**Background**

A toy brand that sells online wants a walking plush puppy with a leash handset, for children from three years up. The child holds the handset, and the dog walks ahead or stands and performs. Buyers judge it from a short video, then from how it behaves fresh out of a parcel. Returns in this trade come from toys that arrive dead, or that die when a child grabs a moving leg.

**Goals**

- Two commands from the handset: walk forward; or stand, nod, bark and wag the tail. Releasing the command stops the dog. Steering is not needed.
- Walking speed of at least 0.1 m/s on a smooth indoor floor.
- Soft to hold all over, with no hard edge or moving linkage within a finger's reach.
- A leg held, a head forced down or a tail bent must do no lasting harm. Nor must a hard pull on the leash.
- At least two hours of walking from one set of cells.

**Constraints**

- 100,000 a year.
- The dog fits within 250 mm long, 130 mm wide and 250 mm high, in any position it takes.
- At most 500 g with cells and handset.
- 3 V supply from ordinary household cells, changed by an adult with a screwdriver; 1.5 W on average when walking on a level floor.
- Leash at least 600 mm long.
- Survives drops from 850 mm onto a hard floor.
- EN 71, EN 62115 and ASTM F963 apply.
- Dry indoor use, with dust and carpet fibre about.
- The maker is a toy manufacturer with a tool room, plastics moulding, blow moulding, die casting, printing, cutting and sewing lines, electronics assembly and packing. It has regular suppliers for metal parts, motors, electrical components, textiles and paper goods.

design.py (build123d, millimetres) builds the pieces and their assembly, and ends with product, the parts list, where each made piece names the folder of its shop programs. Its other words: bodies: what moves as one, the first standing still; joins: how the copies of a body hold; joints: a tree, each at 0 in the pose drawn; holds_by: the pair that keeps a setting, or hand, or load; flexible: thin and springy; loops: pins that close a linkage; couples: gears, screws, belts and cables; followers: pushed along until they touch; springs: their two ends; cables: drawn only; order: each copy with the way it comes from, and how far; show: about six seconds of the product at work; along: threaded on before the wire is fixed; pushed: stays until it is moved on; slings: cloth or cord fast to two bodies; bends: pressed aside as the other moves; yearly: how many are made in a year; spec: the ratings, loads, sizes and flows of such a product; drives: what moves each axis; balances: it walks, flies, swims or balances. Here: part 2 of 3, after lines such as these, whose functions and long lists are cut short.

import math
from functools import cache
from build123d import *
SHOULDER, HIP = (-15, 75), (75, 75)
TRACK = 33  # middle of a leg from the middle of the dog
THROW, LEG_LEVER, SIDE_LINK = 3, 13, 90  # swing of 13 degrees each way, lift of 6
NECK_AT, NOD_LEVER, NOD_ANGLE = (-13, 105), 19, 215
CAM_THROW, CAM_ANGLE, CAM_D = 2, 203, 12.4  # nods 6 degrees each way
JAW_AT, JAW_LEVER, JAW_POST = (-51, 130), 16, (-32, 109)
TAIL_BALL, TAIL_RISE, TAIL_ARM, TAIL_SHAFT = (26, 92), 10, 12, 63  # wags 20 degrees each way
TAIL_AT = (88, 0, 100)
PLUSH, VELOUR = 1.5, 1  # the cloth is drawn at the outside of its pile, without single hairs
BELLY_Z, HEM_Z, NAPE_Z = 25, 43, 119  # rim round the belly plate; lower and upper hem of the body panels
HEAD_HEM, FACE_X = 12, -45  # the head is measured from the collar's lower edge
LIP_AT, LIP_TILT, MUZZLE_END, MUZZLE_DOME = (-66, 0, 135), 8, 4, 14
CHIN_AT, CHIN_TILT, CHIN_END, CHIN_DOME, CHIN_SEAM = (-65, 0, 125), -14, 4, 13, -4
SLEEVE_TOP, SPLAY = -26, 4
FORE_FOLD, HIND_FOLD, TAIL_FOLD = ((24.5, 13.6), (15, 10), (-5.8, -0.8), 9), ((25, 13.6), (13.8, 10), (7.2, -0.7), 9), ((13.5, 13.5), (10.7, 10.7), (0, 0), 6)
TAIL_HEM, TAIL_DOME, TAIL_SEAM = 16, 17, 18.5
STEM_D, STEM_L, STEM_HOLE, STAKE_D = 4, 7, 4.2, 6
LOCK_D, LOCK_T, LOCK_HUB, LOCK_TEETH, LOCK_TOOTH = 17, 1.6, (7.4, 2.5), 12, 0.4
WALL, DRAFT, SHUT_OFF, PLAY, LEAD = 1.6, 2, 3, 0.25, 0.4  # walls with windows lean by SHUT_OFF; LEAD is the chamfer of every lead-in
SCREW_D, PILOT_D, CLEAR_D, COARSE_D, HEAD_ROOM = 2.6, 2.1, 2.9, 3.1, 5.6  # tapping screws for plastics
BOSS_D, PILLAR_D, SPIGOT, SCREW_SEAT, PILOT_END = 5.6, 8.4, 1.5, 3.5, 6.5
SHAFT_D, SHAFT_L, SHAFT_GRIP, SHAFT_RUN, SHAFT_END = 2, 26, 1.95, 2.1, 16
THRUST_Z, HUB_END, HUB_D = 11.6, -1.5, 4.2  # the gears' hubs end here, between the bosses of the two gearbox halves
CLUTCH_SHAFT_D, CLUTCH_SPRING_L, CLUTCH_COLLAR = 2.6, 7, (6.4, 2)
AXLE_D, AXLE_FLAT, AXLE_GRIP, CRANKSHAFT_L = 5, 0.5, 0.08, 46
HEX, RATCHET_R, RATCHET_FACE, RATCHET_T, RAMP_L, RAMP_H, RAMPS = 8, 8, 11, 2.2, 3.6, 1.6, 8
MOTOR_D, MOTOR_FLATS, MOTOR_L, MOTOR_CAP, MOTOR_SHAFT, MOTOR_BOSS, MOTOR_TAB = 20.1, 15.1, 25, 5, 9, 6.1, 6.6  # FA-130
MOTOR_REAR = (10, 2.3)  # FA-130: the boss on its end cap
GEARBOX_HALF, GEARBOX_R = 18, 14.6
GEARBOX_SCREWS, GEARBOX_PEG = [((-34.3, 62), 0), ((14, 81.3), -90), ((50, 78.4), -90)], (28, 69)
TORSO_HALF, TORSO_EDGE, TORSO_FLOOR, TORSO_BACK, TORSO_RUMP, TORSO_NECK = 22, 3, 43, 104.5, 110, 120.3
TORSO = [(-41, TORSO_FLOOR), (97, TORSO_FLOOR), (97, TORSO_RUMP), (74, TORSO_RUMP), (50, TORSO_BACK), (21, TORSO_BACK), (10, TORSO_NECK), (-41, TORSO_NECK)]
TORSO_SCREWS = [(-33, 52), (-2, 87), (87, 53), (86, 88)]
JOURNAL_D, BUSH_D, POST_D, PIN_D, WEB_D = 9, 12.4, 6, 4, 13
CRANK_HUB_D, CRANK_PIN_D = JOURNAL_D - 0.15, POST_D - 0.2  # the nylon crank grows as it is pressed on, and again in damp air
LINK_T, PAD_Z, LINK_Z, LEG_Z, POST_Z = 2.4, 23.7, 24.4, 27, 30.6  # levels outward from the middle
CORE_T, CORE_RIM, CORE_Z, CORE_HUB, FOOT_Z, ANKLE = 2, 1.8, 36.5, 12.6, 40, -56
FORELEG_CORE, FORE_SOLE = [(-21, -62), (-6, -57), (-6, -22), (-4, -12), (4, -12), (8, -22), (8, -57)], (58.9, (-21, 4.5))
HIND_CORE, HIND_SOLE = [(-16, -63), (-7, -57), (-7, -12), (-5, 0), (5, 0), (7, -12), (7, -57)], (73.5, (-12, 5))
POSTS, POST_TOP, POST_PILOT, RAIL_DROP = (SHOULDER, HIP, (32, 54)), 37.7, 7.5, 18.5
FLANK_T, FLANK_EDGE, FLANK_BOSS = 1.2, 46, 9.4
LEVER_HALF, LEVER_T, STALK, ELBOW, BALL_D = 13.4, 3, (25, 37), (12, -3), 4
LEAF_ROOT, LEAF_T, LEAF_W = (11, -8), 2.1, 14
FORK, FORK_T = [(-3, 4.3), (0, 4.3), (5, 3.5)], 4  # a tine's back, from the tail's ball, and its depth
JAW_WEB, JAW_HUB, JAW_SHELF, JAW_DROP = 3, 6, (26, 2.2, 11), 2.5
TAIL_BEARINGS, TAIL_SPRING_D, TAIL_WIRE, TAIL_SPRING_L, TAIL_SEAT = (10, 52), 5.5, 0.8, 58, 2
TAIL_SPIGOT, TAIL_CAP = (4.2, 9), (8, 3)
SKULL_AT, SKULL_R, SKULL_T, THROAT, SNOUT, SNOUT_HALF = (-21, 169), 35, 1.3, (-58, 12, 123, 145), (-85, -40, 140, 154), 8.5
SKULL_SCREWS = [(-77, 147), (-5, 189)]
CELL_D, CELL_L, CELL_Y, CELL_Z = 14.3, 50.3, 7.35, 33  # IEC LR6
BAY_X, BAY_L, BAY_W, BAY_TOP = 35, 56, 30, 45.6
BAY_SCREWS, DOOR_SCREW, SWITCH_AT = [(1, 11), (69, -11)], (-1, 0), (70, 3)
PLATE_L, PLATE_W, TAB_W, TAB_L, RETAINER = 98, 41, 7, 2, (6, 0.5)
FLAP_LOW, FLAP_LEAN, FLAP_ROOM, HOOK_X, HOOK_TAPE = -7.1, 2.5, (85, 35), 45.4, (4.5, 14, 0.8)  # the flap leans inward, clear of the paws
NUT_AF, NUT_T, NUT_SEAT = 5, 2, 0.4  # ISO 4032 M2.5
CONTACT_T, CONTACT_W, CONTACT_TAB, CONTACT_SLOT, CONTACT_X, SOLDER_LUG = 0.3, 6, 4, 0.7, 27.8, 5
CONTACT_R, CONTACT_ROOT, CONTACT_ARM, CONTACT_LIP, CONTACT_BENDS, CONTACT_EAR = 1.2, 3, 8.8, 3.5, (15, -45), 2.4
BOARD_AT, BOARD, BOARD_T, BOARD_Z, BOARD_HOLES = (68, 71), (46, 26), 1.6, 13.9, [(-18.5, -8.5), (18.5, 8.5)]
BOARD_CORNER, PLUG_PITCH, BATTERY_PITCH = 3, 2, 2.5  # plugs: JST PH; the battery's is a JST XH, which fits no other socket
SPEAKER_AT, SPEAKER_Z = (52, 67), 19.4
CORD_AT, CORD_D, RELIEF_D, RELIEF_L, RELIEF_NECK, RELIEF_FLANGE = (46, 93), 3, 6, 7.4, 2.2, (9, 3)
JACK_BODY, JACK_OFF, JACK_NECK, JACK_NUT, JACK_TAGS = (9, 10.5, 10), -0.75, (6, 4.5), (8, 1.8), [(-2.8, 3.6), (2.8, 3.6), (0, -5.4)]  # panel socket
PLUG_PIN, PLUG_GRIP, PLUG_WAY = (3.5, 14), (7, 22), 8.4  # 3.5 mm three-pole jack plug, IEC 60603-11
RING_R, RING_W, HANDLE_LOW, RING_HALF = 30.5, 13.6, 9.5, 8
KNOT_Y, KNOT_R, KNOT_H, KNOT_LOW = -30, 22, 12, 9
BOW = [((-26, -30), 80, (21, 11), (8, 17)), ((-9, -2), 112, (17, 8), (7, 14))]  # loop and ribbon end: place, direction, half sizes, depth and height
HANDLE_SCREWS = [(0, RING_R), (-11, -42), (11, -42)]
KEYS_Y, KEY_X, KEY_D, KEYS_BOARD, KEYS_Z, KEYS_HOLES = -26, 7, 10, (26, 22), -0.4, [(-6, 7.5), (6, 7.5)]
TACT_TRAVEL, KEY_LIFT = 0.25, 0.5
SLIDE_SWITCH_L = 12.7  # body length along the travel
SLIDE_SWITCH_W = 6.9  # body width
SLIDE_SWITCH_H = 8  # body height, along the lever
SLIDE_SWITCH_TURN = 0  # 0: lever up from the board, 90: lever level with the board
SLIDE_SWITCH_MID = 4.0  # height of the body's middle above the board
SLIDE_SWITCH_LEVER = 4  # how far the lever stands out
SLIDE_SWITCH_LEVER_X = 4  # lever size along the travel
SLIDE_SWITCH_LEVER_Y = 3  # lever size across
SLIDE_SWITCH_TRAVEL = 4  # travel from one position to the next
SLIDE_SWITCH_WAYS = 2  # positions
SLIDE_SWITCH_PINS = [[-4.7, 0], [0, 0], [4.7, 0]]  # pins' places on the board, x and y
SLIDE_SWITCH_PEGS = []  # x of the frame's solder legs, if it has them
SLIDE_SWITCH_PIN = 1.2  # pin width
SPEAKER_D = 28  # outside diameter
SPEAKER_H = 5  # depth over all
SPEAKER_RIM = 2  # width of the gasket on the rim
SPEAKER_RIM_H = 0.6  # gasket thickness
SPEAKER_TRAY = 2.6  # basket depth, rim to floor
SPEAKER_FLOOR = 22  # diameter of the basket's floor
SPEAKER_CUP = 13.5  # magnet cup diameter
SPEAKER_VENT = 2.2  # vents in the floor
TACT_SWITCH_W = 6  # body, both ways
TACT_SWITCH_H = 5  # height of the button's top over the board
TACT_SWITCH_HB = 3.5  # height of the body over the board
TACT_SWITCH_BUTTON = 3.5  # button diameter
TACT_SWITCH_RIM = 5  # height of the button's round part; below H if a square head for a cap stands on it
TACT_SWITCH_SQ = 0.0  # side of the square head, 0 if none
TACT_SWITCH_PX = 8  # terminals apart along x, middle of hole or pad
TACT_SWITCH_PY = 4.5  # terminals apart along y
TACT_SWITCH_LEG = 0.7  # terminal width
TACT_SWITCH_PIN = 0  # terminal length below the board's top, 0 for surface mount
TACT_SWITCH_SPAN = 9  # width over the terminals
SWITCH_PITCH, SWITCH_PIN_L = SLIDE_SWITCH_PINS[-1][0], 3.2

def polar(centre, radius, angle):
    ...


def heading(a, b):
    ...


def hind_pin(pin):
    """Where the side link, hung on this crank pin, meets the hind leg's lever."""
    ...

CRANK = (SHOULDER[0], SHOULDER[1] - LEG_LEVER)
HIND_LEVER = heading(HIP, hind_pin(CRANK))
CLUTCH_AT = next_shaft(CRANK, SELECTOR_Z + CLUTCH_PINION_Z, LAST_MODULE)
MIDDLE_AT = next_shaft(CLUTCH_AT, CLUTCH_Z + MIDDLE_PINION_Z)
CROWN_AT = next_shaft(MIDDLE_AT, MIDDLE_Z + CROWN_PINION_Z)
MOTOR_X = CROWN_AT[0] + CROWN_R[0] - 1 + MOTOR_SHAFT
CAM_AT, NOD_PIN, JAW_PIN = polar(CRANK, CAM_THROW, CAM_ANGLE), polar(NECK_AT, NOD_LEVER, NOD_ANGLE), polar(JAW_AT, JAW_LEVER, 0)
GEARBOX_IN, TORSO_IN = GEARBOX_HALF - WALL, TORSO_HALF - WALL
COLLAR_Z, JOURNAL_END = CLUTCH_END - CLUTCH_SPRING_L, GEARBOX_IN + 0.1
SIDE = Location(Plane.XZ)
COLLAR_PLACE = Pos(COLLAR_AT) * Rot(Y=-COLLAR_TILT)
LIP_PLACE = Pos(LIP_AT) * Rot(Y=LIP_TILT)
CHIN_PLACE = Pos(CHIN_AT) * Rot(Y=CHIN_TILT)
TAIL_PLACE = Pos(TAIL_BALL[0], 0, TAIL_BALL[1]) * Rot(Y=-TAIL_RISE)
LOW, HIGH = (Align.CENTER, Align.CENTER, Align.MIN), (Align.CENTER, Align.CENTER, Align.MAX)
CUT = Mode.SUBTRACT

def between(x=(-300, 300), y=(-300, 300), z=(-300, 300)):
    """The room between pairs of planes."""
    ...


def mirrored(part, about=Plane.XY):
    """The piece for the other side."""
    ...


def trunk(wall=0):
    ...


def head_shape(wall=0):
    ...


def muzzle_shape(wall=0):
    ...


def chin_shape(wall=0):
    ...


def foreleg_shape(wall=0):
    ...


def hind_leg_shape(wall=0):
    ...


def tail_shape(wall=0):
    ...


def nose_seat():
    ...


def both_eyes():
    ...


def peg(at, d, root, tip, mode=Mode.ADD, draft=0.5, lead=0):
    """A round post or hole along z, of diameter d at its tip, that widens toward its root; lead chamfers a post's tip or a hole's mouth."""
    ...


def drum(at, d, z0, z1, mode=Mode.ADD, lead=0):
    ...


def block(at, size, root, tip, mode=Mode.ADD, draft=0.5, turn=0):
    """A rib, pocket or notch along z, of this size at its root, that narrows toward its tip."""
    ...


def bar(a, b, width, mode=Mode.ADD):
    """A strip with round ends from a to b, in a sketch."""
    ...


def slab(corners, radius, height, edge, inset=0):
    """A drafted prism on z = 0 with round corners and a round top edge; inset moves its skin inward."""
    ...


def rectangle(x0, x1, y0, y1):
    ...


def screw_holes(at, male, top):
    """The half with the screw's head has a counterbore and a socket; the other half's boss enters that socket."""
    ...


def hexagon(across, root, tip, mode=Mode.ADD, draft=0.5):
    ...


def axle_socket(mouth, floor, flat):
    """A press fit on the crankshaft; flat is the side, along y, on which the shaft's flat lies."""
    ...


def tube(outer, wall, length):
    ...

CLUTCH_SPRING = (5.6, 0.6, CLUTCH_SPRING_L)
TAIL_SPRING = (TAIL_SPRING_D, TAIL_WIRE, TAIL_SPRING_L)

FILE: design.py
def make_clutch_spring():
    return tube(*CLUTCH_SPRING)


def make_tail_spring():
    return tube(*TAIL_SPRING)


@cache
def gearbox_body(inset=0):
    """The gear room, closed on its grease, and the motor's cradle behind it."""
    x, y = CRANK
    with BuildPart() as case:
        with BuildSketch() as outline:
            with Locations(CRANK):
                Circle(GEARBOX_R - inset)
            Polygon(*rectangle(x, MOTOR_X - 0.15 - inset, y - GEARBOX_R + inset, y + GEARBOX_R - inset), align=None)
            fillet(outline.vertices().group_by(Axis.X)[-1], 3 - inset)
        extrude(amount=GEARBOX_HALF - inset, taper=SHUT_OFF)
        length, width = MOTOR_L + 0.3, MOTOR_D + 0.1
        if inset:
            block((MOTOR_X + MOTOR_L / 2, y), (length, width), 0, MOTOR_FLATS / 2 + 0.05)
        else:
            block((MOTOR_X + MOTOR_L / 2, y), (length + 2 * WALL, width + 2 * WALL), 0, MOTOR_FLATS / 2 + 0.05 + WALL, draft=SHUT_OFF)
    return case.part


ROD_WAY = Pos(polar(CRANK, GEARBOX_R - 1, heading(CRANK, NOD_PIN))) * Rot(Z=heading(CAM_AT, NOD_PIN))


def gearbox_half(right):
    with BuildPart() as half:
        add(gearbox_body())
        for at, toward in GEARBOX_SCREWS:
            peg(at, *((BOSS_D - 0.1, -SPIGOT, PILOT_END) if right else (PILLAR_D, 0, SCREW_SEAT)))
            block(polar(at, 4, toward), (3, WALL if right else 4), 0, PILOT_END if right else SCREW_SEAT, turn=toward)
        add(gearbox_body(WALL), mode=CUT)
        for at, right_end in ((CLUTCH_AT, COLLAR_Z - CLUTCH_COLLAR[1]), (MIDDLE_AT, HUB_END), (CROWN_AT, HUB_END)):
            end = 0.25 - right_end if right else THRUST_Z + 0.05
            floor = (SHAFT_L - SHAFT_END if right and at != CLUTCH_AT else SHAFT_END) + 0.3
            peg(at, 5, GEARBOX_IN, end, draft=1)
            peg(at, SHAFT_RUN - 0.04, end, floor, CUT, 0.6, LEAD)
            if floor < SHAFT_END:
                peg(at, 2.4, GEARBOX_HALF, floor + WALL, CUT)
        peg(CRANK, BUSH_D, GEARBOX_HALF, TORSO_HALF, lead=LEAD)  # the crank's bearing, which also seats in the torso
        drum(GEARBOX_PEG, PIN_D, GEARBOX_HALF, TORSO_IN - 0.2, lead=LEAD)
        for d, way in ((MOTOR_BOSS, -90), (MOTOR_REAR[0], 90)):
            with Locations(Pos(MOTOR_X + MOTOR_L / 2, CRANK[1]) * Rot(Y=way)):
                Cylinder(d / 2 + 0.05, MOTOR_L / 2 + 3, align=LOW, mode=CUT)
        block((MOTOR_X + MOTOR_L + 1, CRANK[1]), (4, 2 * MOTOR_TAB + 3), 0, 1.6, CUT, DRAFT)  # terminals
        for at, _ in GEARBOX_SCREWS:
            screw_holes(at, right, PILOT_END if right else SCREW_SEAT)
        if right:
            extrude(ROD_WAY * Face.make_rect(8, 12), GEARBOX_IN, taper=0.5, mode=CUT)  # the pushrod's way out
        else:
            with BuildSketch() as tongue:  # fills that way down to the pushrod, against fibre
                with Locations(CRANK):
                    Circle(GEARBOX_R - 0.1)
                    Circle(GEARBOX_R - WALL + 0.1, mode=CUT)
                add(ROD_WAY * Face.make_rect(8, 11.6), mode=Mode.INTERSECT)
            extrude(tongue.sketch, -(LEVER_HALF - 0.2), taper=0.5)
            pilot = RATCHET_FACE + RATCHET_T + 0.15
            peg(CRANK, BUSH_D, GEARBOX_IN, pilot)
            drum(CRANK, JOURNAL_D + 0.15, pilot, GEARBOX_IN, CUT, LEAD)
        peg(CRANK, JOURNAL_D + 0.15, TORSO_HALF, GEARBOX_IN, CUT, lead=LEAD)
    return half.part


def make_gearbox_left():
    return gearbox_half(False)


def make_gearbox_right():
    return mirrored(gearbox_half(True))


# ---- Torso, legs and links ----
def torso_body(inset=0):
    return slab(tuple(TORSO), 8, TORSO_HALF, TORSO_EDGE, inset)


JAW_LINK_Z = 1.7
BOARD_SCREWS = [(BOARD_AT[0] + x, BOARD_AT[1] + y) for x, y in BOARD_HOLES]


def torso_half(right):
    with BuildPart() as half:
        add(torso_body())
        add(torso_body(WALL), mode=CUT)
        block((BAY_X, TORSO_FLOOR + 1), (BAY_L + 19, 6), 0, BAY_W / 2 + 2.3, CUT, DRAFT)  # the battery bay hangs in this notch
        block((NECK_AT[0], TORSO_NECK), (17, 8), 0, LEVER_HALF + 0.9, CUT, DRAFT)  # the stalk; the roof before and behind it stops the skull at 9 degrees
        block((TAIL_AT[0] - 1.5, TORSO_RUMP), (13, 12), 0, 8, CUT, DRAFT)  # tail
        with BuildSketch(Plane.XY.offset(TORSO_HALF)):  # pads that spread a knock on a leg; the hind lever's pin bears on one
            bar(HIP, hind_pin(CRANK), 22)
            with Locations(SHOULDER):
                Circle(LEG_LEVER)
            with Locations(CRANK):
                Circle(WEB_D / 2 + 1.6, mode=CUT)
        extrude(amount=PAD_Z - TORSO_HALF)
        block((HIP[0], HIP[1] - RAIL_DROP), (16, WALL), TORSO_HALF, LEG_Z - PLAY)  # the hind leg slides on this rail when its paw is pushed in
        for at in POSTS:
            peg(at, POST_D + 3, TORSO_HALF, LEG_Z - 0.2)
            peg(at, POST_D - 0.04, LEG_Z - 0.2, POST_TOP, lead=LEAD)
            peg(at, POST_D - 0.4, TORSO_IN, LEG_Z - 2, CUT)
            peg(at, PILOT_D + 0.3, LEG_Z - 2, POST_TOP - POST_PILOT, CUT)
            peg(at, PILOT_D - 0.1, POST_TOP, POST_TOP - POST_PILOT, CUT, lead=LEAD)
        peg(CRANK, BUSH_D + 0.15, TORSO_IN, TORSO_HALF, CUT, lead=LEAD)
        drum(GEARBOX_PEG, PIN_D + 2 * WALL, TORSO_IN, GEARBOX_HALF + 0.1)
        drum(GEARBOX_PEG, PIN_D + 0.2, GEARBOX_HALF + 0.1, TORSO_IN, CUT, LEAD)
        peg(NECK_AT, POST_D + 2.4, TORSO_IN, LEVER_HALF + PLAY)
        peg(NECK_AT, POST_D, LEVER_HALF + PLAY, 6, lead=LEAD)
        block((NECK_AT[0], NECK_AT[1] + 8.3), (WALL, 10.6), TORSO_IN, LEVER_HALF + 1.2)  # ties the neck's boss to the roof
        peg(NECK_AT, 2.4, 6, TORSO_HALF, CUT)
        for along in TAIL_BEARINGS:
            block(polar(TAIL_BALL, along, TAIL_RISE), (2.2, 8), TORSO_IN, 0, turn=TAIL_RISE)
        with Locations(Pos(TAIL_BALL) * Rot(Z=TAIL_RISE) * Rot(Y=90)):
            Cylinder((PIN_D + PLAY) / 2, TAIL_BEARINGS[1] + 3, align=LOW, mode=CUT)
        for at in TORSO_SCREWS:
            peg(at, BOSS_D if right else PILLAR_D, TORSO_IN, -SPIGOT * right, lead=LEAD * right)
            screw_holes(at, right, TORSO_HALF)
        if right:
            peg(JAW_POST, 6.4, TORSO_IN, 0.2 - JAW_LINK_Z)
            peg(JAW_POST, PIN_D - 0.1, 0.2 - JAW_LINK_Z, -JAW_LINK_Z - LINK_T - 3, lead=LEAD)
            peg(JAW_POST, 3.2, TORSO_HALF, 0.5, CUT)
            for at in BOARD_SCREWS:
                peg(at, BOSS_D, TORSO_IN, BOARD_Z)
                peg(at, PILOT_D - 0.05, BOARD_Z, TORSO_IN + 0.5, CUT)
            drum(CORD_AT, JACK_NECK[0] + 0.2, TORSO_IN, TORSO_HALF, CUT)
            block((CORD_AT[0] + JACK_BODY[0] / 2 + 0.8, CORD_AT[1]), (1.2, 8), TORSO_IN, TORSO_IN - 3)  # keeps the leash's socket from turning
        else:
            block((JAW_POST[0] - 1.5, TORSO_NECK - 1), (11, 10), 0, JAW_LINK_Z + LINK_T + 0.5, CUT, DRAFT)  # jaw link
            peg(JAW_POST, 6.6, TORSO_IN, JAW_LINK_Z + LINK_T + 0.2)
            peg(JAW_POST, PIN_D - 0.1, JAW_LINK_Z + LINK_T + 0.2, TORSO_HALF, CUT, lead=LEAD)
            drum(SPEAKER_AT, SPEAKER_D + 2.8, TORSO_IN, SPEAKER_Z - 2)
            drum(SPEAKER_AT, SPEAKER_D + 0.3, SPEAKER_Z - 2, SPEAKER_Z, CUT)
            drum(SPEAKER_AT, SPEAKER_D - 4, SPEAKER_Z, TORSO_IN, CUT)
            for k, length in zip(range(-2, 3), (14, 20, 22, 20, 14)):
                block((SPEAKER_AT[0] + 4 * k, SPEAKER_AT[1]), (2, length), TORSO_IN, TORSO_HALF, CUT, DRAFT)
    return half.part


def make_torso_left():
    return torso_half(False)


def make_torso_right():
    return mirrored(torso_half(True))


@cache
def flank_body(inset=0):
    """The trunk's side, just under the cloth."""
    lower_edge = Pos(0, FLANK_EDGE, TORSO_HALF) * Rot(X=-SHUT_OFF) * between(y=(0, 300))
    return SIDE.inverse() * trunk(PLUSH + 0.1 + inset) & between(z=(TORSO_HALF, 300)) & lower_edge


def flank(right):
    """Fills out the body and keeps cloth and fingers off crank and link; its bosses keep the legs on their posts, and its rails back them."""
    face = CORE_Z + 0.2
    with BuildPart() as room:
        add(SIDE.inverse() * trunk(PLUSH + 0.1 + FLANK_T))
        for at in POSTS:
            peg(at, FLANK_BOSS, 50, face, CUT)
        for x, y in (SHOULDER, HIP):
            block((x, y - RAIL_DROP + 1), (26, 1.3), 50, face + 0.1, CUT)
            block((x, y - RAIL_DROP / 2 - 1), (1.3, RAIL_DROP - 4), 50, face + 0.1, CUT)
        if right:
            peg(CORD_AT, PLUG_WAY + 2.2, 50, TORSO_HALF + JACK_NECK[1], CUT)
    with BuildPart() as cover:
        add(flank_body())
        add(room.part, mode=CUT)
        for at in POSTS:
            drum(at, POST_D + 0.2 if at == HIP else POST_D + 0.5, face, POST_TOP, CUT, LEAD)
            drum(at, COARSE_D, POST_TOP, 50, CUT)
            peg(at, HEAD_ROOM, 50, POST_TOP + WALL, CUT)
        if right:
            peg(CORD_AT, PLUG_WAY - 0.2, 50, TORSO_HALF, CUT)  # guides the leash's plug to its socket
        else:
            for k in range(-1, 2):
                block((SPEAKER_AT[0] + 5 * k, SPEAKER_AT[1]), (2.6, 14), 36, 50, CUT, DRAFT)  # lets the bark out
    return cover.part


def make_flank_left():
    return flank(False)


def make_flank_right():
    return mirrored(flank(True))


def make_leg_crank():
    pin = (THROW, 0)
    with BuildPart() as crank:
        peg((0, 0), CRANK_HUB_D, TORSO_HALF + 0.2, JOURNAL_END, lead=LEAD)
        drum((0.5, 0), WEB_D, TORSO_HALF + 0.2, LINK_Z - 0.2)
        peg(pin, CRANK_PIN_D, LINK_Z - 0.2, POST_Z, lead=LEAD)
        socket = axle_socket(JOURNAL_END, CRANKSHAFT_L / 2, 1)
        loft([offset(socket, LEAD, kind=Kind.INTERSECTION, mode=Mode.PRIVATE), Pos(Z=LEAD) * socket], mode=CUT)
        peg(pin, PILOT_D - 0.08, POST_Z, POST_Z - 6.6, CUT, lead=LEAD)
    return crank.part


def link(length, hole, other_hole, width):
    with BuildPart() as bar:
        with BuildSketch() as outline:
            Polygon(*rectangle(0, length, -width / 2, width / 2), align=None)
            for x, d in ((0, hole), (length, other_hole)):
                with Locations((x, 0)):
                    Circle(d / 2 + 2)
                    Circle((d + PLAY) / 2, mode=CUT)
            fillet(outline.vertices().filter_by(lambda v: abs(abs(v.Y) - width / 2) < 1e-6), 2)
        extrude(amount=LINK_T)
    return bar.part


def make_side_link():
    with BuildPart() as side_link:
        add(link(SIDE_LINK, POST_D - 0.08, POST_D - 0.1, 7))
        block((SIDE_LINK / 2, 0), (SIDE_LINK - 19, 2), LINK_T, LINK_T + 3.4)  # against buckling
    return side_link.part


def make_pushrod():
    return link(math.dist(CAM_AT, NOD_PIN), CAM_D, PIN_D, 6)


def make_jaw_link():
    return link(math.dist(JAW_POST, JAW_PIN), PIN_D, PIN_D, 4)


def leg_core(corners, sole, centre, hub, top):
    """A ribbed tray that opens outward and deepens to a foot, whose sole bears on the cloth; top is where the tray falls away under the flank."""
    radius, angles = sole
    toe, heel = (polar(centre, radius, angle - 90) for angle in angles)
    with BuildPart() as core:
        with BuildSketch(Plane.XY.offset(LEG_Z)) as plate:
            with BuildLine():
                ThreePointArc(toe, polar(centre, radius, -90), heel)
                Polyline(heel, *corners[::-1], toe)
            make_face()
            fillet(plate.vertices().filter_by(lambda v: v.Y < ANKLE), 3)
            bar(*hub, CORE_HUB)
        extrude(amount=FOOT_Z - LEG_Z, taper=0.6)
        with BuildSketch(Plane.XY.offset(FOOT_Z)):
            add(plate.sketch_local)
            offset(amount=-CORE_RIM)
        extrude(amount=LEG_Z + CORE_T - FOOT_Z, taper=0.6, mode=CUT)
        middle = (corners[1][0] + corners[-1][0]) / 2
        ends = (centre[1] - 4.6, centre[1] - radius + 1)
        block((middle, sum(ends) / 2), (WALL, ends[0] - ends[1]), LEG_Z + CORE_T, CORE_Z - 0.3)
        with BuildSketch(Plane.YZ):
            Polygon((ANKLE - 8, FOOT_Z), (ANKLE, CORE_Z), (top, CORE_Z), (top + 10, CORE_Z - 6), (top + 10, FOOT_Z), align=None)
        extrude(amount=30, both=True, mode=CUT)
    return core.part


@cache
def make_foreleg_core_left():
    """The crank pin carries it; its slot slides on the shoulder post, so the paw lifts on its way forward."""
    reach, pin = THROW + 0.2, (0, -LEG_LEVER)
    with BuildPart() as core:
        add(leg_core(FORELEG_CORE, FORE_SOLE, pin, ((0, reach), pin), reach + 4.4))
        block((0, 0.3), (CORE_HUB - 2.6, 2 * reach + 8.2), LEG_Z + CORE_T, CORE_Z, draft=0)
        drum(pin, POST_D + 4, LEG_Z + CORE_T, POST_Z - 0.2)
        with BuildSketch(Plane.XY.offset(LEG_Z)):
            bar((0, -reach), (0, reach), POST_D + 0.35)
        extrude(amount=CORE_Z - LEG_Z, taper=0.5, mode=CUT)
        peg(pin, POST_D + 0.12, LEG_Z, POST_Z, CUT)
    return core.part


@cache
def make_hind_leg_core_left():
    """Its lever stands above the hip, so it swings against the foreleg of its side."""
    pin = polar((0, 0), LEG_LEVER, HIND_LEVER)
    with BuildPart() as core:
        add(leg_core(HIND_CORE, HIND_SOLE, (0, 0), ((0, 0), pin), LEG_LEVER - 2))
        peg((0, 0), POST_D + 3.8, LEG_Z + CORE_T, CORE_Z, draft=1)
        peg((0, 0), POST_D + 0.18, LEG_Z, CORE_Z, CUT, lead=LEAD)
        peg(pin, POST_D - 0.08, LEG_Z, PAD_Z + 0.3, lead=0.3)
        peg(pin, 2.2, LEG_Z + CORE_T, LEG_Z - 1, CUT)
    return core.part


def make_foreleg_core_right():
    return mirrored(make_foreleg_core_left())


def make_hind_leg_core_right():
    return mirrored(make_hind_leg_core_left())


# ---- Neck, head and tail ----
def from_neck(at):
    return at[0] - NECK_AT[0], at[1] - NECK_AT[1]


def make_neck_lever():
    """Its stalk carries the skull and its fork wags the tail. The pushrod rocks it by a leaf of 4.5 N/mm: a head that is
    forced bends the leaf by 5 mm at most, until the skull lies on the torso, and the pushrod sees no more than 25 N."""
    pin, (fx, fy), top = from_neck(NOD_PIN), from_neck(TAIL_BALL), LEVER_T - LEVER_HALF
    leaf_top = LEAF_W - LEVER_HALF
    with BuildPart() as lever:
        with BuildSketch(Plane.XY.offset(-LEVER_HALF)):
            Circle(5.5)
            for a, b, width in (((0, 0), (0, STALK[1]), 10), ((0, 0), ELBOW, 6), (ELBOW, (fx - 7, fy), 6), ((fx - 5, fy), (fx - 1, fy), 2 * FORK[0][1])):
                bar(a, b, width)
        extrude(amount=LEVER_T, taper=0.7)
        with BuildSketch(Plane.XY.offset(-LEVER_HALF)):  # the tines keep the ball between them out to the head's stops
            Polygon(*[(fx + x, fy - y) for x, y in both_sides(FORK)], align=None)
        extrude(amount=FORK_T, taper=0.7)
        with BuildSketch(Plane.XY.offset(-LEVER_HALF)):
            bar((fx - 3, fy), (fx + 9, fy), BALL_D + 0.2)
        extrude(amount=FORK_T, taper=-0.7, mode=CUT)
        with BuildSketch(Plane.XY.offset(-LEVER_HALF)) as leaf:
            bar(LEAF_ROOT, pin, LEAF_T)
            for at, d in ((LEAF_ROOT, 6), (pin, PIN_D + 1.6)):
                with Locations(at):
                    Circle(d / 2)
            fillet(leaf.vertices().filter_by(lambda v: pin[0] < v.X < LEAF_ROOT[0] and abs(v.Y - pin[1] - (v.X - pin[0]) * math.tan(math.radians(heading(pin, LEAF_ROOT)))) > 0.8), 1)
        extrude(amount=LEAF_W, taper=0.5)
        block((LEAF_ROOT[0] / 2, LEAF_ROOT[1] / 2), (math.hypot(*LEAF_ROOT), 2.4), -LEVER_HALF, leaf_top - 1, turn=heading((0, 0), LEAF_ROOT))  # ties the leaf's root to the hub
        for at in (LEAF_ROOT, pin):
            peg(at, 2.4, leaf_top, top, CUT)
        block((0, STALK[1] / 2), (2.4, STALK[1]), top, LEVER_HALF - 1)
        for y, bore in ((0, POST_D + 0.2), (STALK[0], PIN_D), (STALK[1], PIN_D)):
            peg((0, y), bore + 3, top, LEVER_HALF, draft=0.7)
            for side in (-1, 1):
                peg((0, y), bore, side * LEVER_HALF, 0, CUT, lead=LEAD)
        peg(pin, PIN_D - 0.1, -LEVER_HALF, 1 - TORSO_IN, lead=LEAD)
    return lever.part


SKULL_IN = LEVER_HALF + 0.3


@cache
def skull_body(inset=0):
    with BuildPart() as skull:
        with Locations(SKULL_AT):
            Sphere(SKULL_R - inset, arc_size1=0, align=None)
        add(slab(rectangle(*THROAT), 5, SKULL_IN + SKULL_T, WALL, inset))
        add(slab(rectangle(*SNOUT), 6, SNOUT_HALF, 3, inset))
    return skull.part


STALK_PEGS = [(NECK_AT[0], NECK_AT[1] + y) for y in STALK]


def skull_half(right):
    with BuildPart() as room:
        add(skull_body(SKULL_T))
        peg(STALK_PEGS[1], 6, SKULL_R, SKULL_IN, CUT)
        for at in SKULL_SCREWS:
            peg(at, BOSS_D if right else PILLAR_D, SKULL_R, 0, CUT)
    with BuildPart() as half:
        add(skull_body())
        add(room.part, mode=CUT)
        block((NECK_AT[0], THROAT[2]), (12, 6), 0, SKULL_IN, CUT, DRAFT)  # stalk
        block((JAW_PIN[0], THROAT[2]), (13, 6), 0, JAW_LINK_Z + LINK_T + 0.5, CUT, DRAFT)  # jaw link
        block((THROAT[0] + 2, JAW_AT[1] - 2), (12, 16), 0, JAW_WEB / 2 + 0.6, CUT, DRAFT)  # jaw
        for at in STALK_PEGS:
            peg(at, PIN_D, SKULL_IN, SKULL_IN - 6, lead=LEAD)
        peg(STALK_PEGS[1], 2.6, SKULL_R, SKULL_IN + SKULL_T, CUT)
        peg(JAW_AT, PIN_D + 3.2, SKULL_IN, JAW_HUB + PLAY)
        peg(JAW_AT, PIN_D + PLAY, JAW_HUB + PLAY, SKULL_IN, CUT, lead=LEAD)
        for at, top in zip(SKULL_SCREWS, (SNOUT_HALF, SKULL_R)):
            if right:
                drum(at, BOSS_D, 0, -SPIGOT, lead=LEAD)
            screw_holes(at, right, top)
    return half.part


def make_skull_left():
    return skull_half(False)


def make_skull_right():
    return mirrored(skull_half(True))


def make_jaw_core():
    """A shelf inside the chin, on two trunnions; the jaw link holds its lever while the head nods."""
    length, thick, half = JAW_SHELF
    back = (Pos(-JAW_AT[0], -JAW_AT[1]) * SIDE.inverse() * CHIN_PLACE * Pos(CHIN_END - 2, 0, -JAW_DROP)).position
    front = polar(tuple(back), -3, -CHIN_TILT)
    across = heading((0, 0), front) + 90
    web = [polar(at, radius, across) for at, radius in (((0, 0), -4), (front, -2.8), (front, 2.8), ((0, 0), 4))]
    with BuildPart() as jaw:
        for side in (-1, 1):
            block(polar(tuple(back), -length / 2, -CHIN_TILT), (length, thick), 0, side * half, turn=-CHIN_TILT)
        with BuildSketch(Plane(Pos(back) * Rot(Z=-CHIN_TILT) * Rot(X=90))):
            Ellipse(length - 1, half + 0.5)
        extrude(amount=thick, both=True, mode=Mode.INTERSECT)
        with BuildSketch():
            Circle(4)
            with Locations(front):
                Circle(2.8)
            Polygon(*web, align=None)
            bar((0, 0), (JAW_LEVER, 0), 7.4)
        extrude(amount=JAW_WEB / 2, both=True)
        for side in (-1, 1):
            peg((0, 0), 6.6, side * JAW_WEB / 2, side * JAW_HUB)
            peg((0, 0), PIN_D, side * JAW_HUB, side * (SKULL_IN - 2), lead=LEAD)
            peg((0, 0), 1.8, side * SKULL_IN, side, CUT)
        peg((JAW_LEVER, 0), PIN_D - 0.1, JAW_WEB / 2, JAW_HUB + 3, lead=LEAD)
    return jaw.part


def make_tail_follower():
    """A rocking shaft along x: the neck lever's fork works its ball, and the tail's spring is wound onto its spigot, into which five coils bite."""
    with BuildPart() as follower:
        with Locations(Pos(-3) * Rot(Y=90)):
            Cylinder(PIN_D / 2, TAIL_SHAFT + 1, align=LOW)
        with Locations(*[Pos(TAIL_BEARINGS[1] + side * 2.2) * Rot(Y=90) for side in (-1, 1)]):
            Cylinder(3.2, WALL)
        with Locations(Rot(X=-90)):
            Cone(1.6, 1.1, TAIL_ARM, align=LOW)
        with Locations(Pos(Y=TAIL_ARM) * Rot(X=-90)):
            Sphere(BALL_D / 2)
        for side in (-1, 1):
            drum((TAIL_SHAFT, 0), 8, 0, side * (TAIL_SEAT + 0.2))
        peg((TAIL_SHAFT, 0), TAIL_SPIGOT[0], TAIL_SEAT, TAIL_SEAT + TAIL_SPIGOT[1], lead=2 * LEAD)
        peg((TAIL_SHAFT, 0), 2, -TAIL_SEAT - 0.2, TAIL_SEAT, CUT)
    return follower.part


def make_tail_cap():
    """Covers the wire's end, on a spigot like the follower's."""
    with BuildPart() as cap:
        drum((0, 0), TAIL_CAP[0], 0, TAIL_CAP[1])
        fillet(cap.edges().sort_by(Axis.Z)[-1], 2)
        peg((0, 0), TAIL_SPIGOT[0], 0, -TAIL_SPIGOT[1], lead=2 * LEAD)
        peg((0, 0), 2, TAIL_CAP[1], -3, CUT)
    return cap.part


# ---- Battery bay; its pieces have their origin in the middle of the belly's rim ----
BAY_H, CELL_UP = BAY_TOP - BELLY_Z, CELL_Z - BELLY_Z


def in_bay(at):
    return at[0] - BAY_X, at[1]

def make_battery_bay():
    """For two IEC LR6 cells; its flange lies on the torso's floor."""
    with BuildPart() as bay:
        block((0, 0), (BAY_L + 22, BAY_W + 8), BAY_H, BAY_H + 1.7, draft=0)
        block((0, 0), (BAY_L + 3.4, BAY_W + 3.4), BAY_H, 0)
        block((0, 0), (BAY_L, BAY_W), 0, BAY_H, CUT)
        for x in (-BAY_L / 4, BAY_L / 4):
            block((x, 0), (WALL, BAY_W + 1), BAY_H, CELL_UP + 4)
        with Locations(*[Pos(0, y, CELL_UP) * Rot(Y=90) for y in (-CELL_Y, CELL_Y)]):
            Cylinder(CELL_D / 2 + 0.1, BAY_L - 10, mode=CUT)
        for at in map(in_bay, BAY_SCREWS):
            peg(at, BOSS_D, BAY_H, 0)
            screw_holes(at, True, BAY_H + 1.7)
        slot = CONTACT_X - CONTACT_T + CONTACT_SLOT / 2  # a leaf's back lies on the end wall and its tab on the slot's inner side, so it can't rock
        for at in ((slot, -CELL_Y), (slot, CELL_Y), (-slot, 0)):
            block(at, (CONTACT_SLOT, CONTACT_TAB - 0.06), BAY_H, BAY_H + 1.7, CUT, 0)
        block((BAY_L / 2 + 1, 0), (4, TAB_W + 0.6), 0, WALL, CUT, DRAFT)  # the door's tab
        x, y = in_bay(SWITCH_AT)
        for side in (-1, 1):  # the switch is wired and fixed on the bay: ribs between its pins, and a cheek at each end
            block((x - 2, y + side * SWITCH_PITCH / 2), (8, 1.4), BAY_H, SLIDE_SWITCH_H)
            block((x - 2, y + side * (SLIDE_SWITCH_L / 2 + 0.7)), (8, 1.5), BAY_H, 3.2)
            block((in_bay(DOOR_SCREW)[0] + 2.8, side * 2.2), (7.6, 1.4), BAY_H, NUT_SEAT + NUT_T + 0.2)  # keep the door's nut in its pocket
        for pin in (0, SWITCH_PITCH):  # its two wires
            drum((x, y + pin), 2.4, BAY_H, BAY_H + 1.7, CUT)
    return bay.part


def make_belly_plate():
    """The frame that the belly's cloth is glued to."""
    switch, nut = in_bay(SWITCH_AT), in_bay(DOOR_SCREW)
    with BuildPart() as plate:
        with BuildSketch():
            SlotOverall(PLATE_L, PLATE_W)
            RectangleRounded(BAY_L, BAY_W, 1, mode=CUT)
        extrude(amount=-WALL)
        block(switch, (SLIDE_SWITCH_W + 3, SLIDE_SWITCH_L + 3), 0, 2.8)
        block(switch, (SLIDE_SWITCH_W + 0.8, SLIDE_SWITCH_L + 0.8), 2.8, 0, CUT, 5)
        block(switch, (SLIDE_SWITCH_LEVER_Y + 1, SLIDE_SWITCH_LEVER_X + SLIDE_SWITCH_TRAVEL + 1), 0, -WALL, CUT)
        for end in (-1, 1):
            for side in (-1, 1):  # keepers under the contacts' ears
                at = (end * (BAY_L / 2 - 0.85), side * (CELL_Y + CONTACT_W / 2 + 2.2))
                block((at[0] + end * 0.5, at[1]), (2.5, 3.6), -WALL, 0, draft=0)
                block(at, (1.5, 3.6), 0, BAY_H - CONTACT_EAR - 0.3)
        peg(nut, NUT_AF + 3.4, 0, NUT_SEAT + NUT_T)
        add(Pos(nut) * Rot(Z=90) * hexagon(NUT_AF + 0.2, NUT_SEAT + NUT_T, NUT_SEAT, Mode.PRIVATE), mode=CUT)  # the door's screw draws its nut against this floor
        drum(nut, CLEAR_D, -WALL, NUT_SEAT, CUT)
        drum(nut, RETAINER[0] + 0.4, -WALL, RETAINER[1] - WALL, CUT)
        for at in BAY_SCREWS:
            drum(in_bay(at), CLEAR_D, -WALL, 0, CUT)
    return plate.part


def make_battery_door():
    nut, back = in_bay(DOOR_SCREW), BAY_L / 2 - 0.2
    with BuildPart() as door:
        with BuildSketch(Plane.XY.offset(-WALL)) as outline:
            Polygon(*rectangle(-BAY_L / 2 - 1, back, -BAY_W / 2 - 1.5, BAY_W / 2 + 1.5), align=None)
            fillet(outline.vertices(), 2)
            bar(nut, (0, 0), 9)
        extrude(amount=-WALL)
        block((back - WALL / 2, 0), (WALL, TAB_W), -WALL, 0.1, draft=0)
        block((back + (TAB_L - WALL) / 2, 0), (WALL + TAB_L, TAB_W), 0.1, 1.3, draft=0)
        for y in (-CELL_Y, CELL_Y):
            block((0, y), (BAY_L - 16, 1.2), -WALL, CELL_UP - CELL_D / 2 - 0.3, draft=0)
        drum(nut, CLEAR_D, -2 * WALL, 0, CUT)
    return door.part


def make_belly_flap():
    """Plush with wadding in its rim, drawn as one piece. It takes in the plate's edge; its hollow clears door, screws and switch, with plush alone over them"""
    edge = PLUSH + 0.1
    with BuildPart() as flap:
        for z, grow in ((FLAP_LOW, edge - FLAP_LEAN), (0, edge)):
            with BuildSketch(Plane.XY.offset(z)):
                SlotOverall(PLATE_L + 2 * grow, PLATE_W + 2 * grow)
        loft()
        with BuildSketch(Plane.XY.offset(-WALL)):
            SlotOverall(PLATE_L + 0.2, PLATE_W + 0.2)
        extrude(amount=2 * WALL, mode=CUT)
        with BuildSketch(Plane.XY.offset(-WALL)):
            SlotOverall(*FLAP_ROOM)
        extrude(amount=FLAP_LOW + PLUSH + WALL, mode=CUT)
        block((HOOK_X, 0), HOOK_TAPE[:2], -WALL, -WALL - HOOK_TAPE[2], CUT, 0)
    return flap.part


def contact(outline):
    """A leaf that hangs along x from the bay's ceiling and bends toward the cell, with a lead-in at its end."""
    with BuildPart() as leaf:
        with BuildSketch(Plane.XZ):
            with BuildLine():
                path = Line((-2 * SOLDER_LUG, CONTACT_T / 2), (CONTACT_ROOT, CONTACT_T / 2))
                for bend, length in zip(CONTACT_BENDS, (CONTACT_ARM, CONTACT_LIP)):
                    path = JernArc(path @ 1, path % 1, CONTACT_R + CONTACT_T / 2, bend)
                    path = Line(path @ 1, path @ 1 + (path % 1) * length)
            trace(line_width=CONTACT_T)
        extrude(amount=BAY_W / 2, both=True)
        extrude(Pos(Z=-1) * Face(Wire.make_polygon(outline)), 6, dir=(0, 0, 1), mode=Mode.INTERSECT)
    return leaf.part


def both_sides(half):
    return half + [(x, -y) for x, y in half[::-1]]


def ear_and_arm(edge, tip):
    return (0, edge + CONTACT_EAR), (CONTACT_EAR, edge + CONTACT_EAR), (CONTACT_EAR, edge), (tip, edge)


def single_outline(tip=20):
    return both_sides([(-SOLDER_LUG, CONTACT_TAB / 2), (0, CONTACT_TAB / 2), *ear_and_arm(CONTACT_W / 2, tip)])


def bridge_outline(tip=20):
    out, inner = CELL_Y + CONTACT_W / 2, CELL_Y - CONTACT_W / 2
    return both_sides([(-WALL, CONTACT_TAB / 2), (0, CONTACT_TAB / 2), *ear_and_arm(out, tip), (tip, inner), (CONTACT_EAR, inner)])


def make_cell_contact():
    return contact(single_outline())


def make_bridge_contact():
    return contact(bridge_outline())


def bare_board(size, holes):
    with BuildPart() as board:
        with BuildSketch():
            RectangleRounded(*size, BOARD_CORNER)
            with Locations(*holes):
                Circle(CLEAR_D / 2, mode=CUT)
        extrude(amount=BOARD_T)
    return board.part


def make_main_board():
    return bare_board(BOARD, BOARD_HOLES)


def make_key_board():
    return bare_board(KEYS_BOARD, KEYS_HOLES)


def make_strain_relief():
    """Moulded over the leash, along y, and fused with its jacket; the handset's wall closes on the neck before its flange."""
    (flange_d, flange_t), neck = RELIEF_FLANGE, RELIEF_D / 2
    with BuildPart() as relief:
        with BuildSketch():
            Polygon((CORD_D / 2, flange_t), (CORD_D / 2, -RELIEF_L), (neck - 0.5, -RELIEF_L), (neck + 0.5, -RELIEF_NECK), (neck, -RELIEF_NECK),
                    (neck, 0), (flange_d / 2, 0), (flange_d / 2, flange_t), align=None)
        revolve(axis=Axis.Y)
    return relief.part


# ---- Handset; its halves part at z = 0 ----
def dome(radius, height, edge, inset, hole=0):
    """A drafted disc, or a ring round a hole, with round top edges."""
    lean = (height - inset) * math.tan(math.radians(3))
    inner = [(hole + inset + lean, height - inset), (hole + inset, 0)] if hole else [(0, height - inset), (0, 0)]
    with BuildPart() as disc:
        with BuildSketch(Plane.XZ) as profile:
            Polygon((radius - inset, 0), (radius - inset - lean, height - inset), *inner, align=None)
            fillet(profile.vertices().filter_by(lambda v: v.X > 0 and v.Y > 0), edge - inset)
        revolve(axis=Axis.Z)
    return disc.part.rotate(Axis.Z, -70)


@cache
def handle_body(top, inset=0):
    with BuildPart() as handle:
        add(dome(RING_R + RING_W / 2, RING_HALF if top else HANDLE_LOW, 2.4, inset, RING_R - RING_W / 2))
        add(Pos(Y=KNOT_Y) * dome(KNOT_R, KNOT_H if top else KNOT_LOW, 5, inset))
        for (x, y), way, (long, wide), heights in BOW:
            lobe = Solid.make_sphere(1, angle1=0).transform_geometry(Matrix([[long - inset, 0, 0, 0], [0, wide - inset, 0, 0], [0, 0, heights[top] - inset, 0], [0, 0, 0, 1]]))
            add([Pos(x, y) * Rot(Z=way) * lobe, Pos(-x, y) * Rot(Z=180 - way) * lobe])
    return handle.part


KEYS = [(side * KEY_X, KEYS_Y) for side in (-1, 1)]
KEYS_SCREWS = [(x, KEYS_Y + y) for x, y in KEYS_HOLES]
KEYS_TOP, CORD_OUT = KEYS_Z + BOARD_T, KNOT_Y - KNOT_R + WALL + 0.6


def handle_half(top):
    with BuildPart() as room:
        add(handle_body(top, WALL))
        for at in HANDLE_SCREWS:
            peg(at, BOSS_D if top else PILLAR_D, KNOT_H, 0, CUT)
    with BuildPart() as half:
        add(handle_body(top))
        add(room.part, mode=CUT)
        with Locations(Pos(Y=KNOT_Y - KNOT_R) * Rot(X=90)):
            Cylinder(RELIEF_D / 2 - 0.04, 6, mode=CUT)
        for at in HANDLE_SCREWS:
            if top:
                drum(at, BOSS_D, 0, -SPIGOT, lead=LEAD)
                peg(at, PILOT_D - 0.08, -SPIGOT, PILOT_END - 1.2, CUT, lead=LEAD)
            else:
                screw_holes(at, False, HANDLE_LOW)
        if top:
            for at in KEYS:
                drum(at, KEY_D + 0.4, KNOT_H - WALL, KNOT_H, CUT)
        else:
            for at in KEYS_SCREWS:
                peg(at, BOSS_D, KNOT_LOW - WALL, -KEYS_Z)
                peg(at, PILOT_D - 0.05, -KEYS_Z, KNOT_LOW - WALL, CUT)
            for at in KEYS:
                peg(at, 2.4, HANDLE_LOW - WALL, -KEYS_Z)  # carries the board under a key
    return half.part


def make_handle_top():
    return handle_half(True)


def make_handle_bottom():
    return mirrored(handle_half(False))


def make_button():
    """Its origin is on the key board; it sits on the switch's plunger, and its flange keeps it in the handset"""
    under, crown = KNOT_H - WALL - KEY_LIFT - KEYS_TOP, KNOT_H + 1.4 - KEYS_TOP
    with BuildPart() as button:
        drum((0, 0), KEY_D, under, crown)
        fillet(button.edges().sort_by(Axis.Z)[-1], 1)
        drum((0, 0), KEY_D + 2, under, under - 1.2)
        peg((0, 0), TACT_SWITCH_BUTTON + 2.2, under - 1.2, TACT_SWITCH_H - 0.9)
        drum((0, 0), TACT_SWITCH_BUTTON - 0.06, 0, TACT_SWITCH_H, CUT)
        peg((0, 0), 2.4, TACT_SWITCH_H, crown - WALL, CUT)
    return button.part


# ---- Bought parts ----
def turned(*outline):
    """A round part from (diameter, z) points."""
    with BuildPart() as part:
        with BuildSketch(Plane.XZ):
            Polygon((0, outline[0][1]), *[(d / 2, z) for d, z in outline], (0, outline[-1][1]), align=None)
        revolve(axis=Axis.Z)
    return part.part


def screw(length, head=((4.9, 0), (4.9, 1.25), (3.3, 2.16)), d=SCREW_D, tip=(0.5, 2.08)):
    with BuildPart() as part:
        add(turned((tip[0], -length), (d, tip[1] - length), (d, 0), *head))
        for turn in (0, 90):
            block((0, 0), (2.6, 0.6), head[-1][1], 1, CUT, 0, turn)
    return part.part


def make_case_screw():
    return screw(8)


def make_washer_screw():
    return screw(6, ((8, 0), (8, 0.6), (4.9, 0.6), (4.9, 1.25), (3.3, 2.16)))


def make_door_screw():
    return screw(6, ((5, 0), (5, 0.94), (2.9, 2.1)), 2.5, (1.9, 0.3))


def make_door_nut():
    with BuildPart() as nut:
        hexagon(NUT_AF, 0, NUT_T, draft=0)
        drum((0, 0), 2.5, 0, NUT_T, CUT)
    return nut.part


def make_screw_retainer():
    """It grips the door screw's thread, and keeps the screw in the door."""
    return tube(RETAINER[0], (RETAINER[0] - 2.5) / 2, RETAINER[1])


def make_hook_tape():
    """It holds the rear end of the belly's flap."""
    with BuildPart() as tape:
        block((0, 0), HOOK_TAPE[:2], 0, -HOOK_TAPE[2], draft=0)
    return tape.part


def make_leash_socket():
    """Its contact springs grip the plug's pin with about 10 N; a harder pull draws the plug out, and harms nothing"""
    wide, high, deep = JACK_BODY
    with BuildPart() as socket:
        block((0, JACK_OFF), (wide, high), 0, -deep, draft=0)
        drum((0, 0), JACK_NECK[0], 0, JACK_NECK[1], lead=LEAD)
        drum((0, 0), PLUG_PIN[0], JACK_NECK[1], JACK_NECK[1] - PLUG_PIN[1], CUT, 0.3)
        for at in JACK_TAGS:
            block(at, (1.2, 0.3), -deep, -deep - 3.5, draft=0)
    return socket.part


def make_socket_nut():
    with BuildPart() as nut:
        hexagon(JACK_NUT[0], 0, JACK_NUT[1], draft=0)
        drum((0, 0), JACK_NECK[0], 0, JACK_NUT[1], CUT)
    return nut.part


def make_leash_plug():
    (pin_d, pin_l), (grip_d, grip_l) = PLUG_PIN, PLUG_GRIP
    return turned((1.5, -pin_l), (pin_d, 1.5 - pin_l), (pin_d, 0), (grip_d, 0), (grip_d, grip_l - 6), (CORD_D + 1.5, grip_l))


def make_cell():
    return turned((CELL_D - 0.8, 0), (CELL_D, 0.5), (CELL_D, CELL_L - 1.7), (CELL_D - 0.8, CELL_L - 1.2), (5.1, CELL_L - 1.2), (5.1, CELL_L))


def make_motor():
    with BuildPart() as motor:
        for less, top, length in ((0, 0, MOTOR_L - MOTOR_CAP), (1, MOTOR_CAP - MOTOR_L, MOTOR_CAP)):
            with BuildSketch(Plane.XY.offset(top)):
                Circle((MOTOR_D - less) / 2)
                Rectangle(MOTOR_D, MOTOR_FLATS - less, mode=Mode.INTERSECT)
            extrude(amount=-length)
        fillet(motor.faces().sort_by(Axis.Z)[-1].edges(), 0.9)
        drum((0, 0), MOTOR_BOSS, 0, 1.6)
        drum((0, 0), MOTOR_REAR[0], -MOTOR_L, -MOTOR_L - MOTOR_REAR[1])
        drum((0, 0), SHAFT_D + 0.04, -2.6, 1.6, CUT)
        for x in (-MOTOR_TAB, MOTOR_TAB):
            block((x, 0), (0.4, 2), -MOTOR_L, -MOTOR_L - 3, draft=0)
    return motor.part


def make_motor_shaft():
    return turned((SHAFT_D, -2.5), (SHAFT_D, MOTOR_SHAFT - 0.2), (SHAFT_D - 0.4, MOTOR_SHAFT))


def make_motor_capacitor():
    """Its leads lie on the ends of the motor's terminals."""
    with BuildPart() as capacitor:
        drum((0, 0), 4.5, -1.8, 0)
        block((0, 0), (2 * MOTOR_TAB + 1.4, 0.5), 0, -0.5, draft=0)
    return capacitor.part


def make_speaker_basket():
    a, b, g = SPEAKER_D / 2 - SPEAKER_RIM - 0.8, SPEAKER_FLOOR / 2, -SPEAKER_RIM_H
    with BuildPart() as basket:
        with BuildSketch(Plane.XZ):  # 0.5 mm sheet, pressed to a tray with a flat rim
            with BuildLine():
                Polyline((0, -SPEAKER_TRAY), (b, -SPEAKER_TRAY), (a, g), (SPEAKER_D / 2, g), (SPEAKER_D / 2, g - 0.5), (a + 0.5, g - 0.5), (b + 0.4, -SPEAKER_TRAY - 0.5), (0, -SPEAKER_TRAY - 0.5), close=True)
            make_face()
        revolve(axis=Axis.Z)
        with PolarLocations((SPEAKER_CUP + SPEAKER_FLOOR) / 4, 6):
            Cylinder(SPEAKER_VENT / 2, 100, mode=Mode.SUBTRACT)
        with Locations((0, 0, -SPEAKER_H)):
            Cylinder(SPEAKER_CUP / 2, SPEAKER_H - SPEAKER_TRAY, align=(Align.CENTER, Align.CENTER, Align.MIN))  # the magnet in its cup
        fillet(basket.edges().group_by(Axis.Z)[0], 0.5)
    return basket.part


def make_speaker_cone():
    a, g, c = SPEAKER_D / 2 - SPEAKER_RIM, -SPEAKER_RIM_H, SPEAKER_CUP * 0.36
    roll, low = 0.07 * SPEAKER_D, -SPEAKER_TRAY + 0.6
    with BuildPart() as cone:
        with BuildSketch(Plane.XZ):  # rim, roll, cone and dome: one curve drawn twice, 0.25 mm apart
            with BuildLine():
                for up in (0, 0.25):
                    Line((a - 0.02, g + up), (a - 0.8, g + up))
                    ThreePointArc((a - 0.8, g + up), (a - 0.8 - roll / 2, g + up + 0.1 * roll), (a - 0.8 - roll, g + up))
                    Line((a - 0.8 - roll, g + up), (c, low + up))
                    ThreePointArc((c, low + up), (c / 2, low + up + 0.19 * c), (0, low + up + 0.25 * c))
                Line((a - 0.02, g), (a - 0.02, g + 0.25))
                Line((0, low + 0.25 * c), (0, low + 0.25 * c + 0.25))
            make_face()
        revolve(axis=Axis.Z)
    return cone.part


def make_speaker_gasket():
    with BuildPart() as gasket:
        Cylinder(SPEAKER_D / 2, SPEAKER_RIM_H, align=(Align.CENTER, Align.CENTER, Align.MAX))
        Cylinder(SPEAKER_D / 2 - SPEAKER_RIM, SPEAKER_RIM_H, align=(Align.CENTER, Align.CENTER, Align.MAX), mode=Mode.SUBTRACT)
    return gasket.part


def make_speaker_terminals():
    wide = (SPEAKER_FLOOR - SPEAKER_CUP) / 2 - 0.6
    with BuildPart() as terminals:
        with Locations((0, -(SPEAKER_FLOOR + SPEAKER_CUP) / 4, -SPEAKER_TRAY - 0.5)):
            Box(SPEAKER_CUP * 0.38, wide, 0.6, align=(Align.CENTER, Align.CENTER, Align.MAX))
        with Locations((-SPEAKER_CUP * 0.1, -(SPEAKER_FLOOR + SPEAKER_CUP) / 4, -SPEAKER_TRAY - 1.1), (SPEAKER_CUP * 0.1, -(SPEAKER_FLOOR + SPEAKER_CUP) / 4, -SPEAKER_TRAY - 1.1)):
            Cylinder(min(wide, SPEAKER_CUP * 0.2) * 0.4, 0.2, align=(Align.CENTER, Align.CENTER, Align.MAX))  # solder
    return terminals.part


def make_slide_switch_body():
    run = SLIDE_SWITCH_TRAVEL * (SLIDE_SWITCH_WAYS - 1)
    with BuildPart() as body:
        with Locations(Location((0, 0, SLIDE_SWITCH_MID), (SLIDE_SWITCH_TURN, 0, 0))):
            Box(SLIDE_SWITCH_L - 0.4, SLIDE_SWITCH_W - 0.4, SLIDE_SWITCH_H)  # base
            with Locations((0, 0, 0.4)):
                Box(SLIDE_SWITCH_L, SLIDE_SWITCH_W, SLIDE_SWITCH_H - 0.8)  # steel frame folded round it
            with Locations((0, 0, SLIDE_SWITCH_H / 2)):
                Box(SLIDE_SWITCH_LEVER_X + run + 0.2, SLIDE_SWITCH_LEVER_Y + 0.2, 2, mode=Mode.SUBTRACT)
        with Locations(*[(x, y, -1.2) for x, y in SLIDE_SWITCH_PINS]):
            Box(SLIDE_SWITCH_PIN, 0.4, 4)
        for x in SLIDE_SWITCH_PEGS:
            with Locations((x, 0, -1)):
                Box(0.3, 1.1, 4)
    return body.part


def make_slide_switch_lever():
    with BuildPart() as lever:
        with Locations(Location((-SLIDE_SWITCH_TRAVEL * (SLIDE_SWITCH_WAYS - 1) / 2, 0, SLIDE_SWITCH_MID), (SLIDE_SWITCH_TURN, 0, 0))):
            with Locations((0, 0, SLIDE_SWITCH_H / 2 - 0.95)):
                Box(SLIDE_SWITCH_LEVER_X, SLIDE_SWITCH_LEVER_Y, SLIDE_SWITCH_LEVER + 0.95, align=(Align.CENTER, Align.CENTER, Align.MIN))
    return lever.part


def make_tact_switch_body():
    side, pin = TACT_SWITCH_W / 2, TACT_SWITCH_PX / 2
    leg = [(side - 0.3, 1), (side - 0.3, 1.3), (side + 0.7, 1.3), (side + 0.7, 0.3), (TACT_SWITCH_SPAN / 2, 0.3), (TACT_SWITCH_SPAN / 2, 0), (side + 0.4, 0), (side + 0.4, 1)]
    if TACT_SWITCH_PIN:  # kinked, so that it holds in the board until it is soldered
        leg = [(side - 0.3, 1), (side - 0.3, 1.3), (pin + 0.15, 1.3), (pin + 0.15, 0), (TACT_SWITCH_SPAN / 2, -1), (pin + 0.15, -2), (pin + 0.1, -TACT_SWITCH_PIN),
               (pin - 0.1, -TACT_SWITCH_PIN), (pin - 0.15, -2), (TACT_SWITCH_SPAN / 2 - 0.3, -1), (pin - 0.15, 0), (pin - 0.15, 1)]
    with BuildPart() as body:
        with Locations((0, 0, (TACT_SWITCH_HB - 0.4) / 2)):
            Box(TACT_SWITCH_W, TACT_SWITCH_W, TACT_SWITCH_HB - 0.4)
        with Locations((0, 0, TACT_SWITCH_HB - 0.2)):
            Box(TACT_SWITCH_W - 0.3, TACT_SWITCH_W - 0.3, 0.4)  # the steel cover
        with Locations(*[(s * 0.38 * TACT_SWITCH_W, t * 0.38 * TACT_SWITCH_W, TACT_SWITCH_HB + 0.1) for s in (-1, 1) for t in (-1, 1)]):
            Cylinder(0.07 * TACT_SWITCH_W, 0.2)  # the pegs that rivet it on
        with Locations((0, 0, TACT_SWITCH_HB)):
            Cylinder(TACT_SWITCH_BUTTON / 2 + 0.1, 2.6, mode=Mode.SUBTRACT)
        for y in (-TACT_SWITCH_PY / 2, TACT_SWITCH_PY / 2):
            with BuildSketch(Plane.XZ.offset(y)):
                with BuildLine():
                    Polyline(*leg, close=True)
                make_face()
                mirror(about=Plane.YZ)
            extrude(amount=TACT_SWITCH_LEG / 2, both=True)
    return body.part


def make_tact_switch_button():
    with BuildPart() as button:
        with Locations((0, 0, TACT_SWITCH_HB - 0.8)):
            Cylinder(TACT_SWITCH_BUTTON / 2, TACT_SWITCH_RIM - TACT_SWITCH_HB + 0.8, align=(Align.CENTER, Align.CENTER, Align.MIN))
        chamfer(button.faces().sort_by(Axis.Z)[-1].edges(), 0.15)
        if TACT_SWITCH_SQ:
            with Locations((0, 0, (TACT_SWITCH_RIM + TACT_SWITCH_H) / 2)):
                Box(TACT_SWITCH_SQ, TACT_SWITCH_SQ, TACT_SWITCH_H - TACT_SWITCH_RIM)  # a cap presses onto it
    return button.part


# ---- Pads of bonded polyester wadding, which sheds no loose fibre, as they lie packed between skeleton and cloth ----
def filling(room, limits, *solids):
    with BuildPart() as fibre:
        add(room)
        add(limits, mode=Mode.INTERSECT)
        for solid in solids:
            add(solid, mode=CUT)
    return fibre.part


def whole(half):
    return SIDE * (half + half.mirror(Plane.XY))


def lock_room(place):
    return place * Pos(Z=-STEM_L - 0.5) * Solid.make_cylinder(LOCK_D / 2 + 0.2, STEM_L + 3)


def make_head_filling():
    inside = COLLAR_PLACE.inverse()
    return filling(head_shape(PLUSH), between(x=(FACE_X + 1, 300)), inside * between(z=(0, THROAT[3] + 1)), inside * between((-300, -56), (-21, 21), (0, SNOUT[3] + 8)),
                   inside * whole(skull_body()), *map(lock_room, both_eyes()))


def make_muzzle_filling():
    return filling(muzzle_shape(PLUSH), between(x=(-300, MUZZLE_END - 1)), LIP_PLACE.inverse() * whole(skull_body()), lock_room(nose_seat()))


JAW_PLACE = SIDE * Pos(JAW_AT)
SPRING_PLACE = TAIL_PLACE * Pos(TAIL_SHAFT, 0, TAIL_SEAT + 0.2)


def make_chin_filling():
    return filling(chin_shape(VELOUR), between(x=(-300, CHIN_END - 1)), CHIN_PLACE.inverse() * JAW_PLACE * make_jaw_core())


def make_chest_filling():
    return filling(trunk(PLUSH), between((-300, -39), (0.5 - TORSO_HALF, TORSO_HALF - 0.5), (HEM_Z + 6, 84)), whole(torso_body()))


def make_rump_filling():
    return filling(trunk(PLUSH), between((95, 300), (0.5 - TORSO_HALF, TORSO_HALF - 0.5), (60, 86)), whole(torso_body()))


def make_tail_filling():
    core = Pos(TAIL_AT).inverse() * SPRING_PLACE
    return filling(tail_shape(PLUSH), between(z=(TAIL_SEAM + TAIL_FOLD[-1] + 2, 300)), core * Solid.make_cylinder(TAIL_SPRING_D / 2, TAIL_SPRING_L),
                   core * Pos(Z=TAIL_SPRING_L) * Solid.make_cylinder(TAIL_CAP[0] / 2, TAIL_CAP[1]))


def sleeve(side):
    """A leg's sleeve on its core: the paws stand a little outward."""
    return SIDE.inverse() * Pos(0, -side * TRACK, SLEEVE_TOP) * Rot(X=-side * SPLAY) * Pos(Z=-SLEEVE_TOP)


@cache
def make_foreleg_filling_left():
    return filling(foreleg_shape(PLUSH), between(z=(-300, SLEEVE_TOP - 1)), sleeve(1).inverse() * make_foreleg_core_left(),
                   sleeve(1).inverse() * between(z=(0, LEG_Z + 1)))


@cache
def make_hind_leg_filling_left():
    return filling(hind_leg_shape(PLUSH), between(z=(-300, SLEEVE_TOP - 1)), sleeve(1).inverse() * make_hind_leg_core_left(),
                   sleeve(1).inverse() * between(z=(0, LEG_Z + 1)))
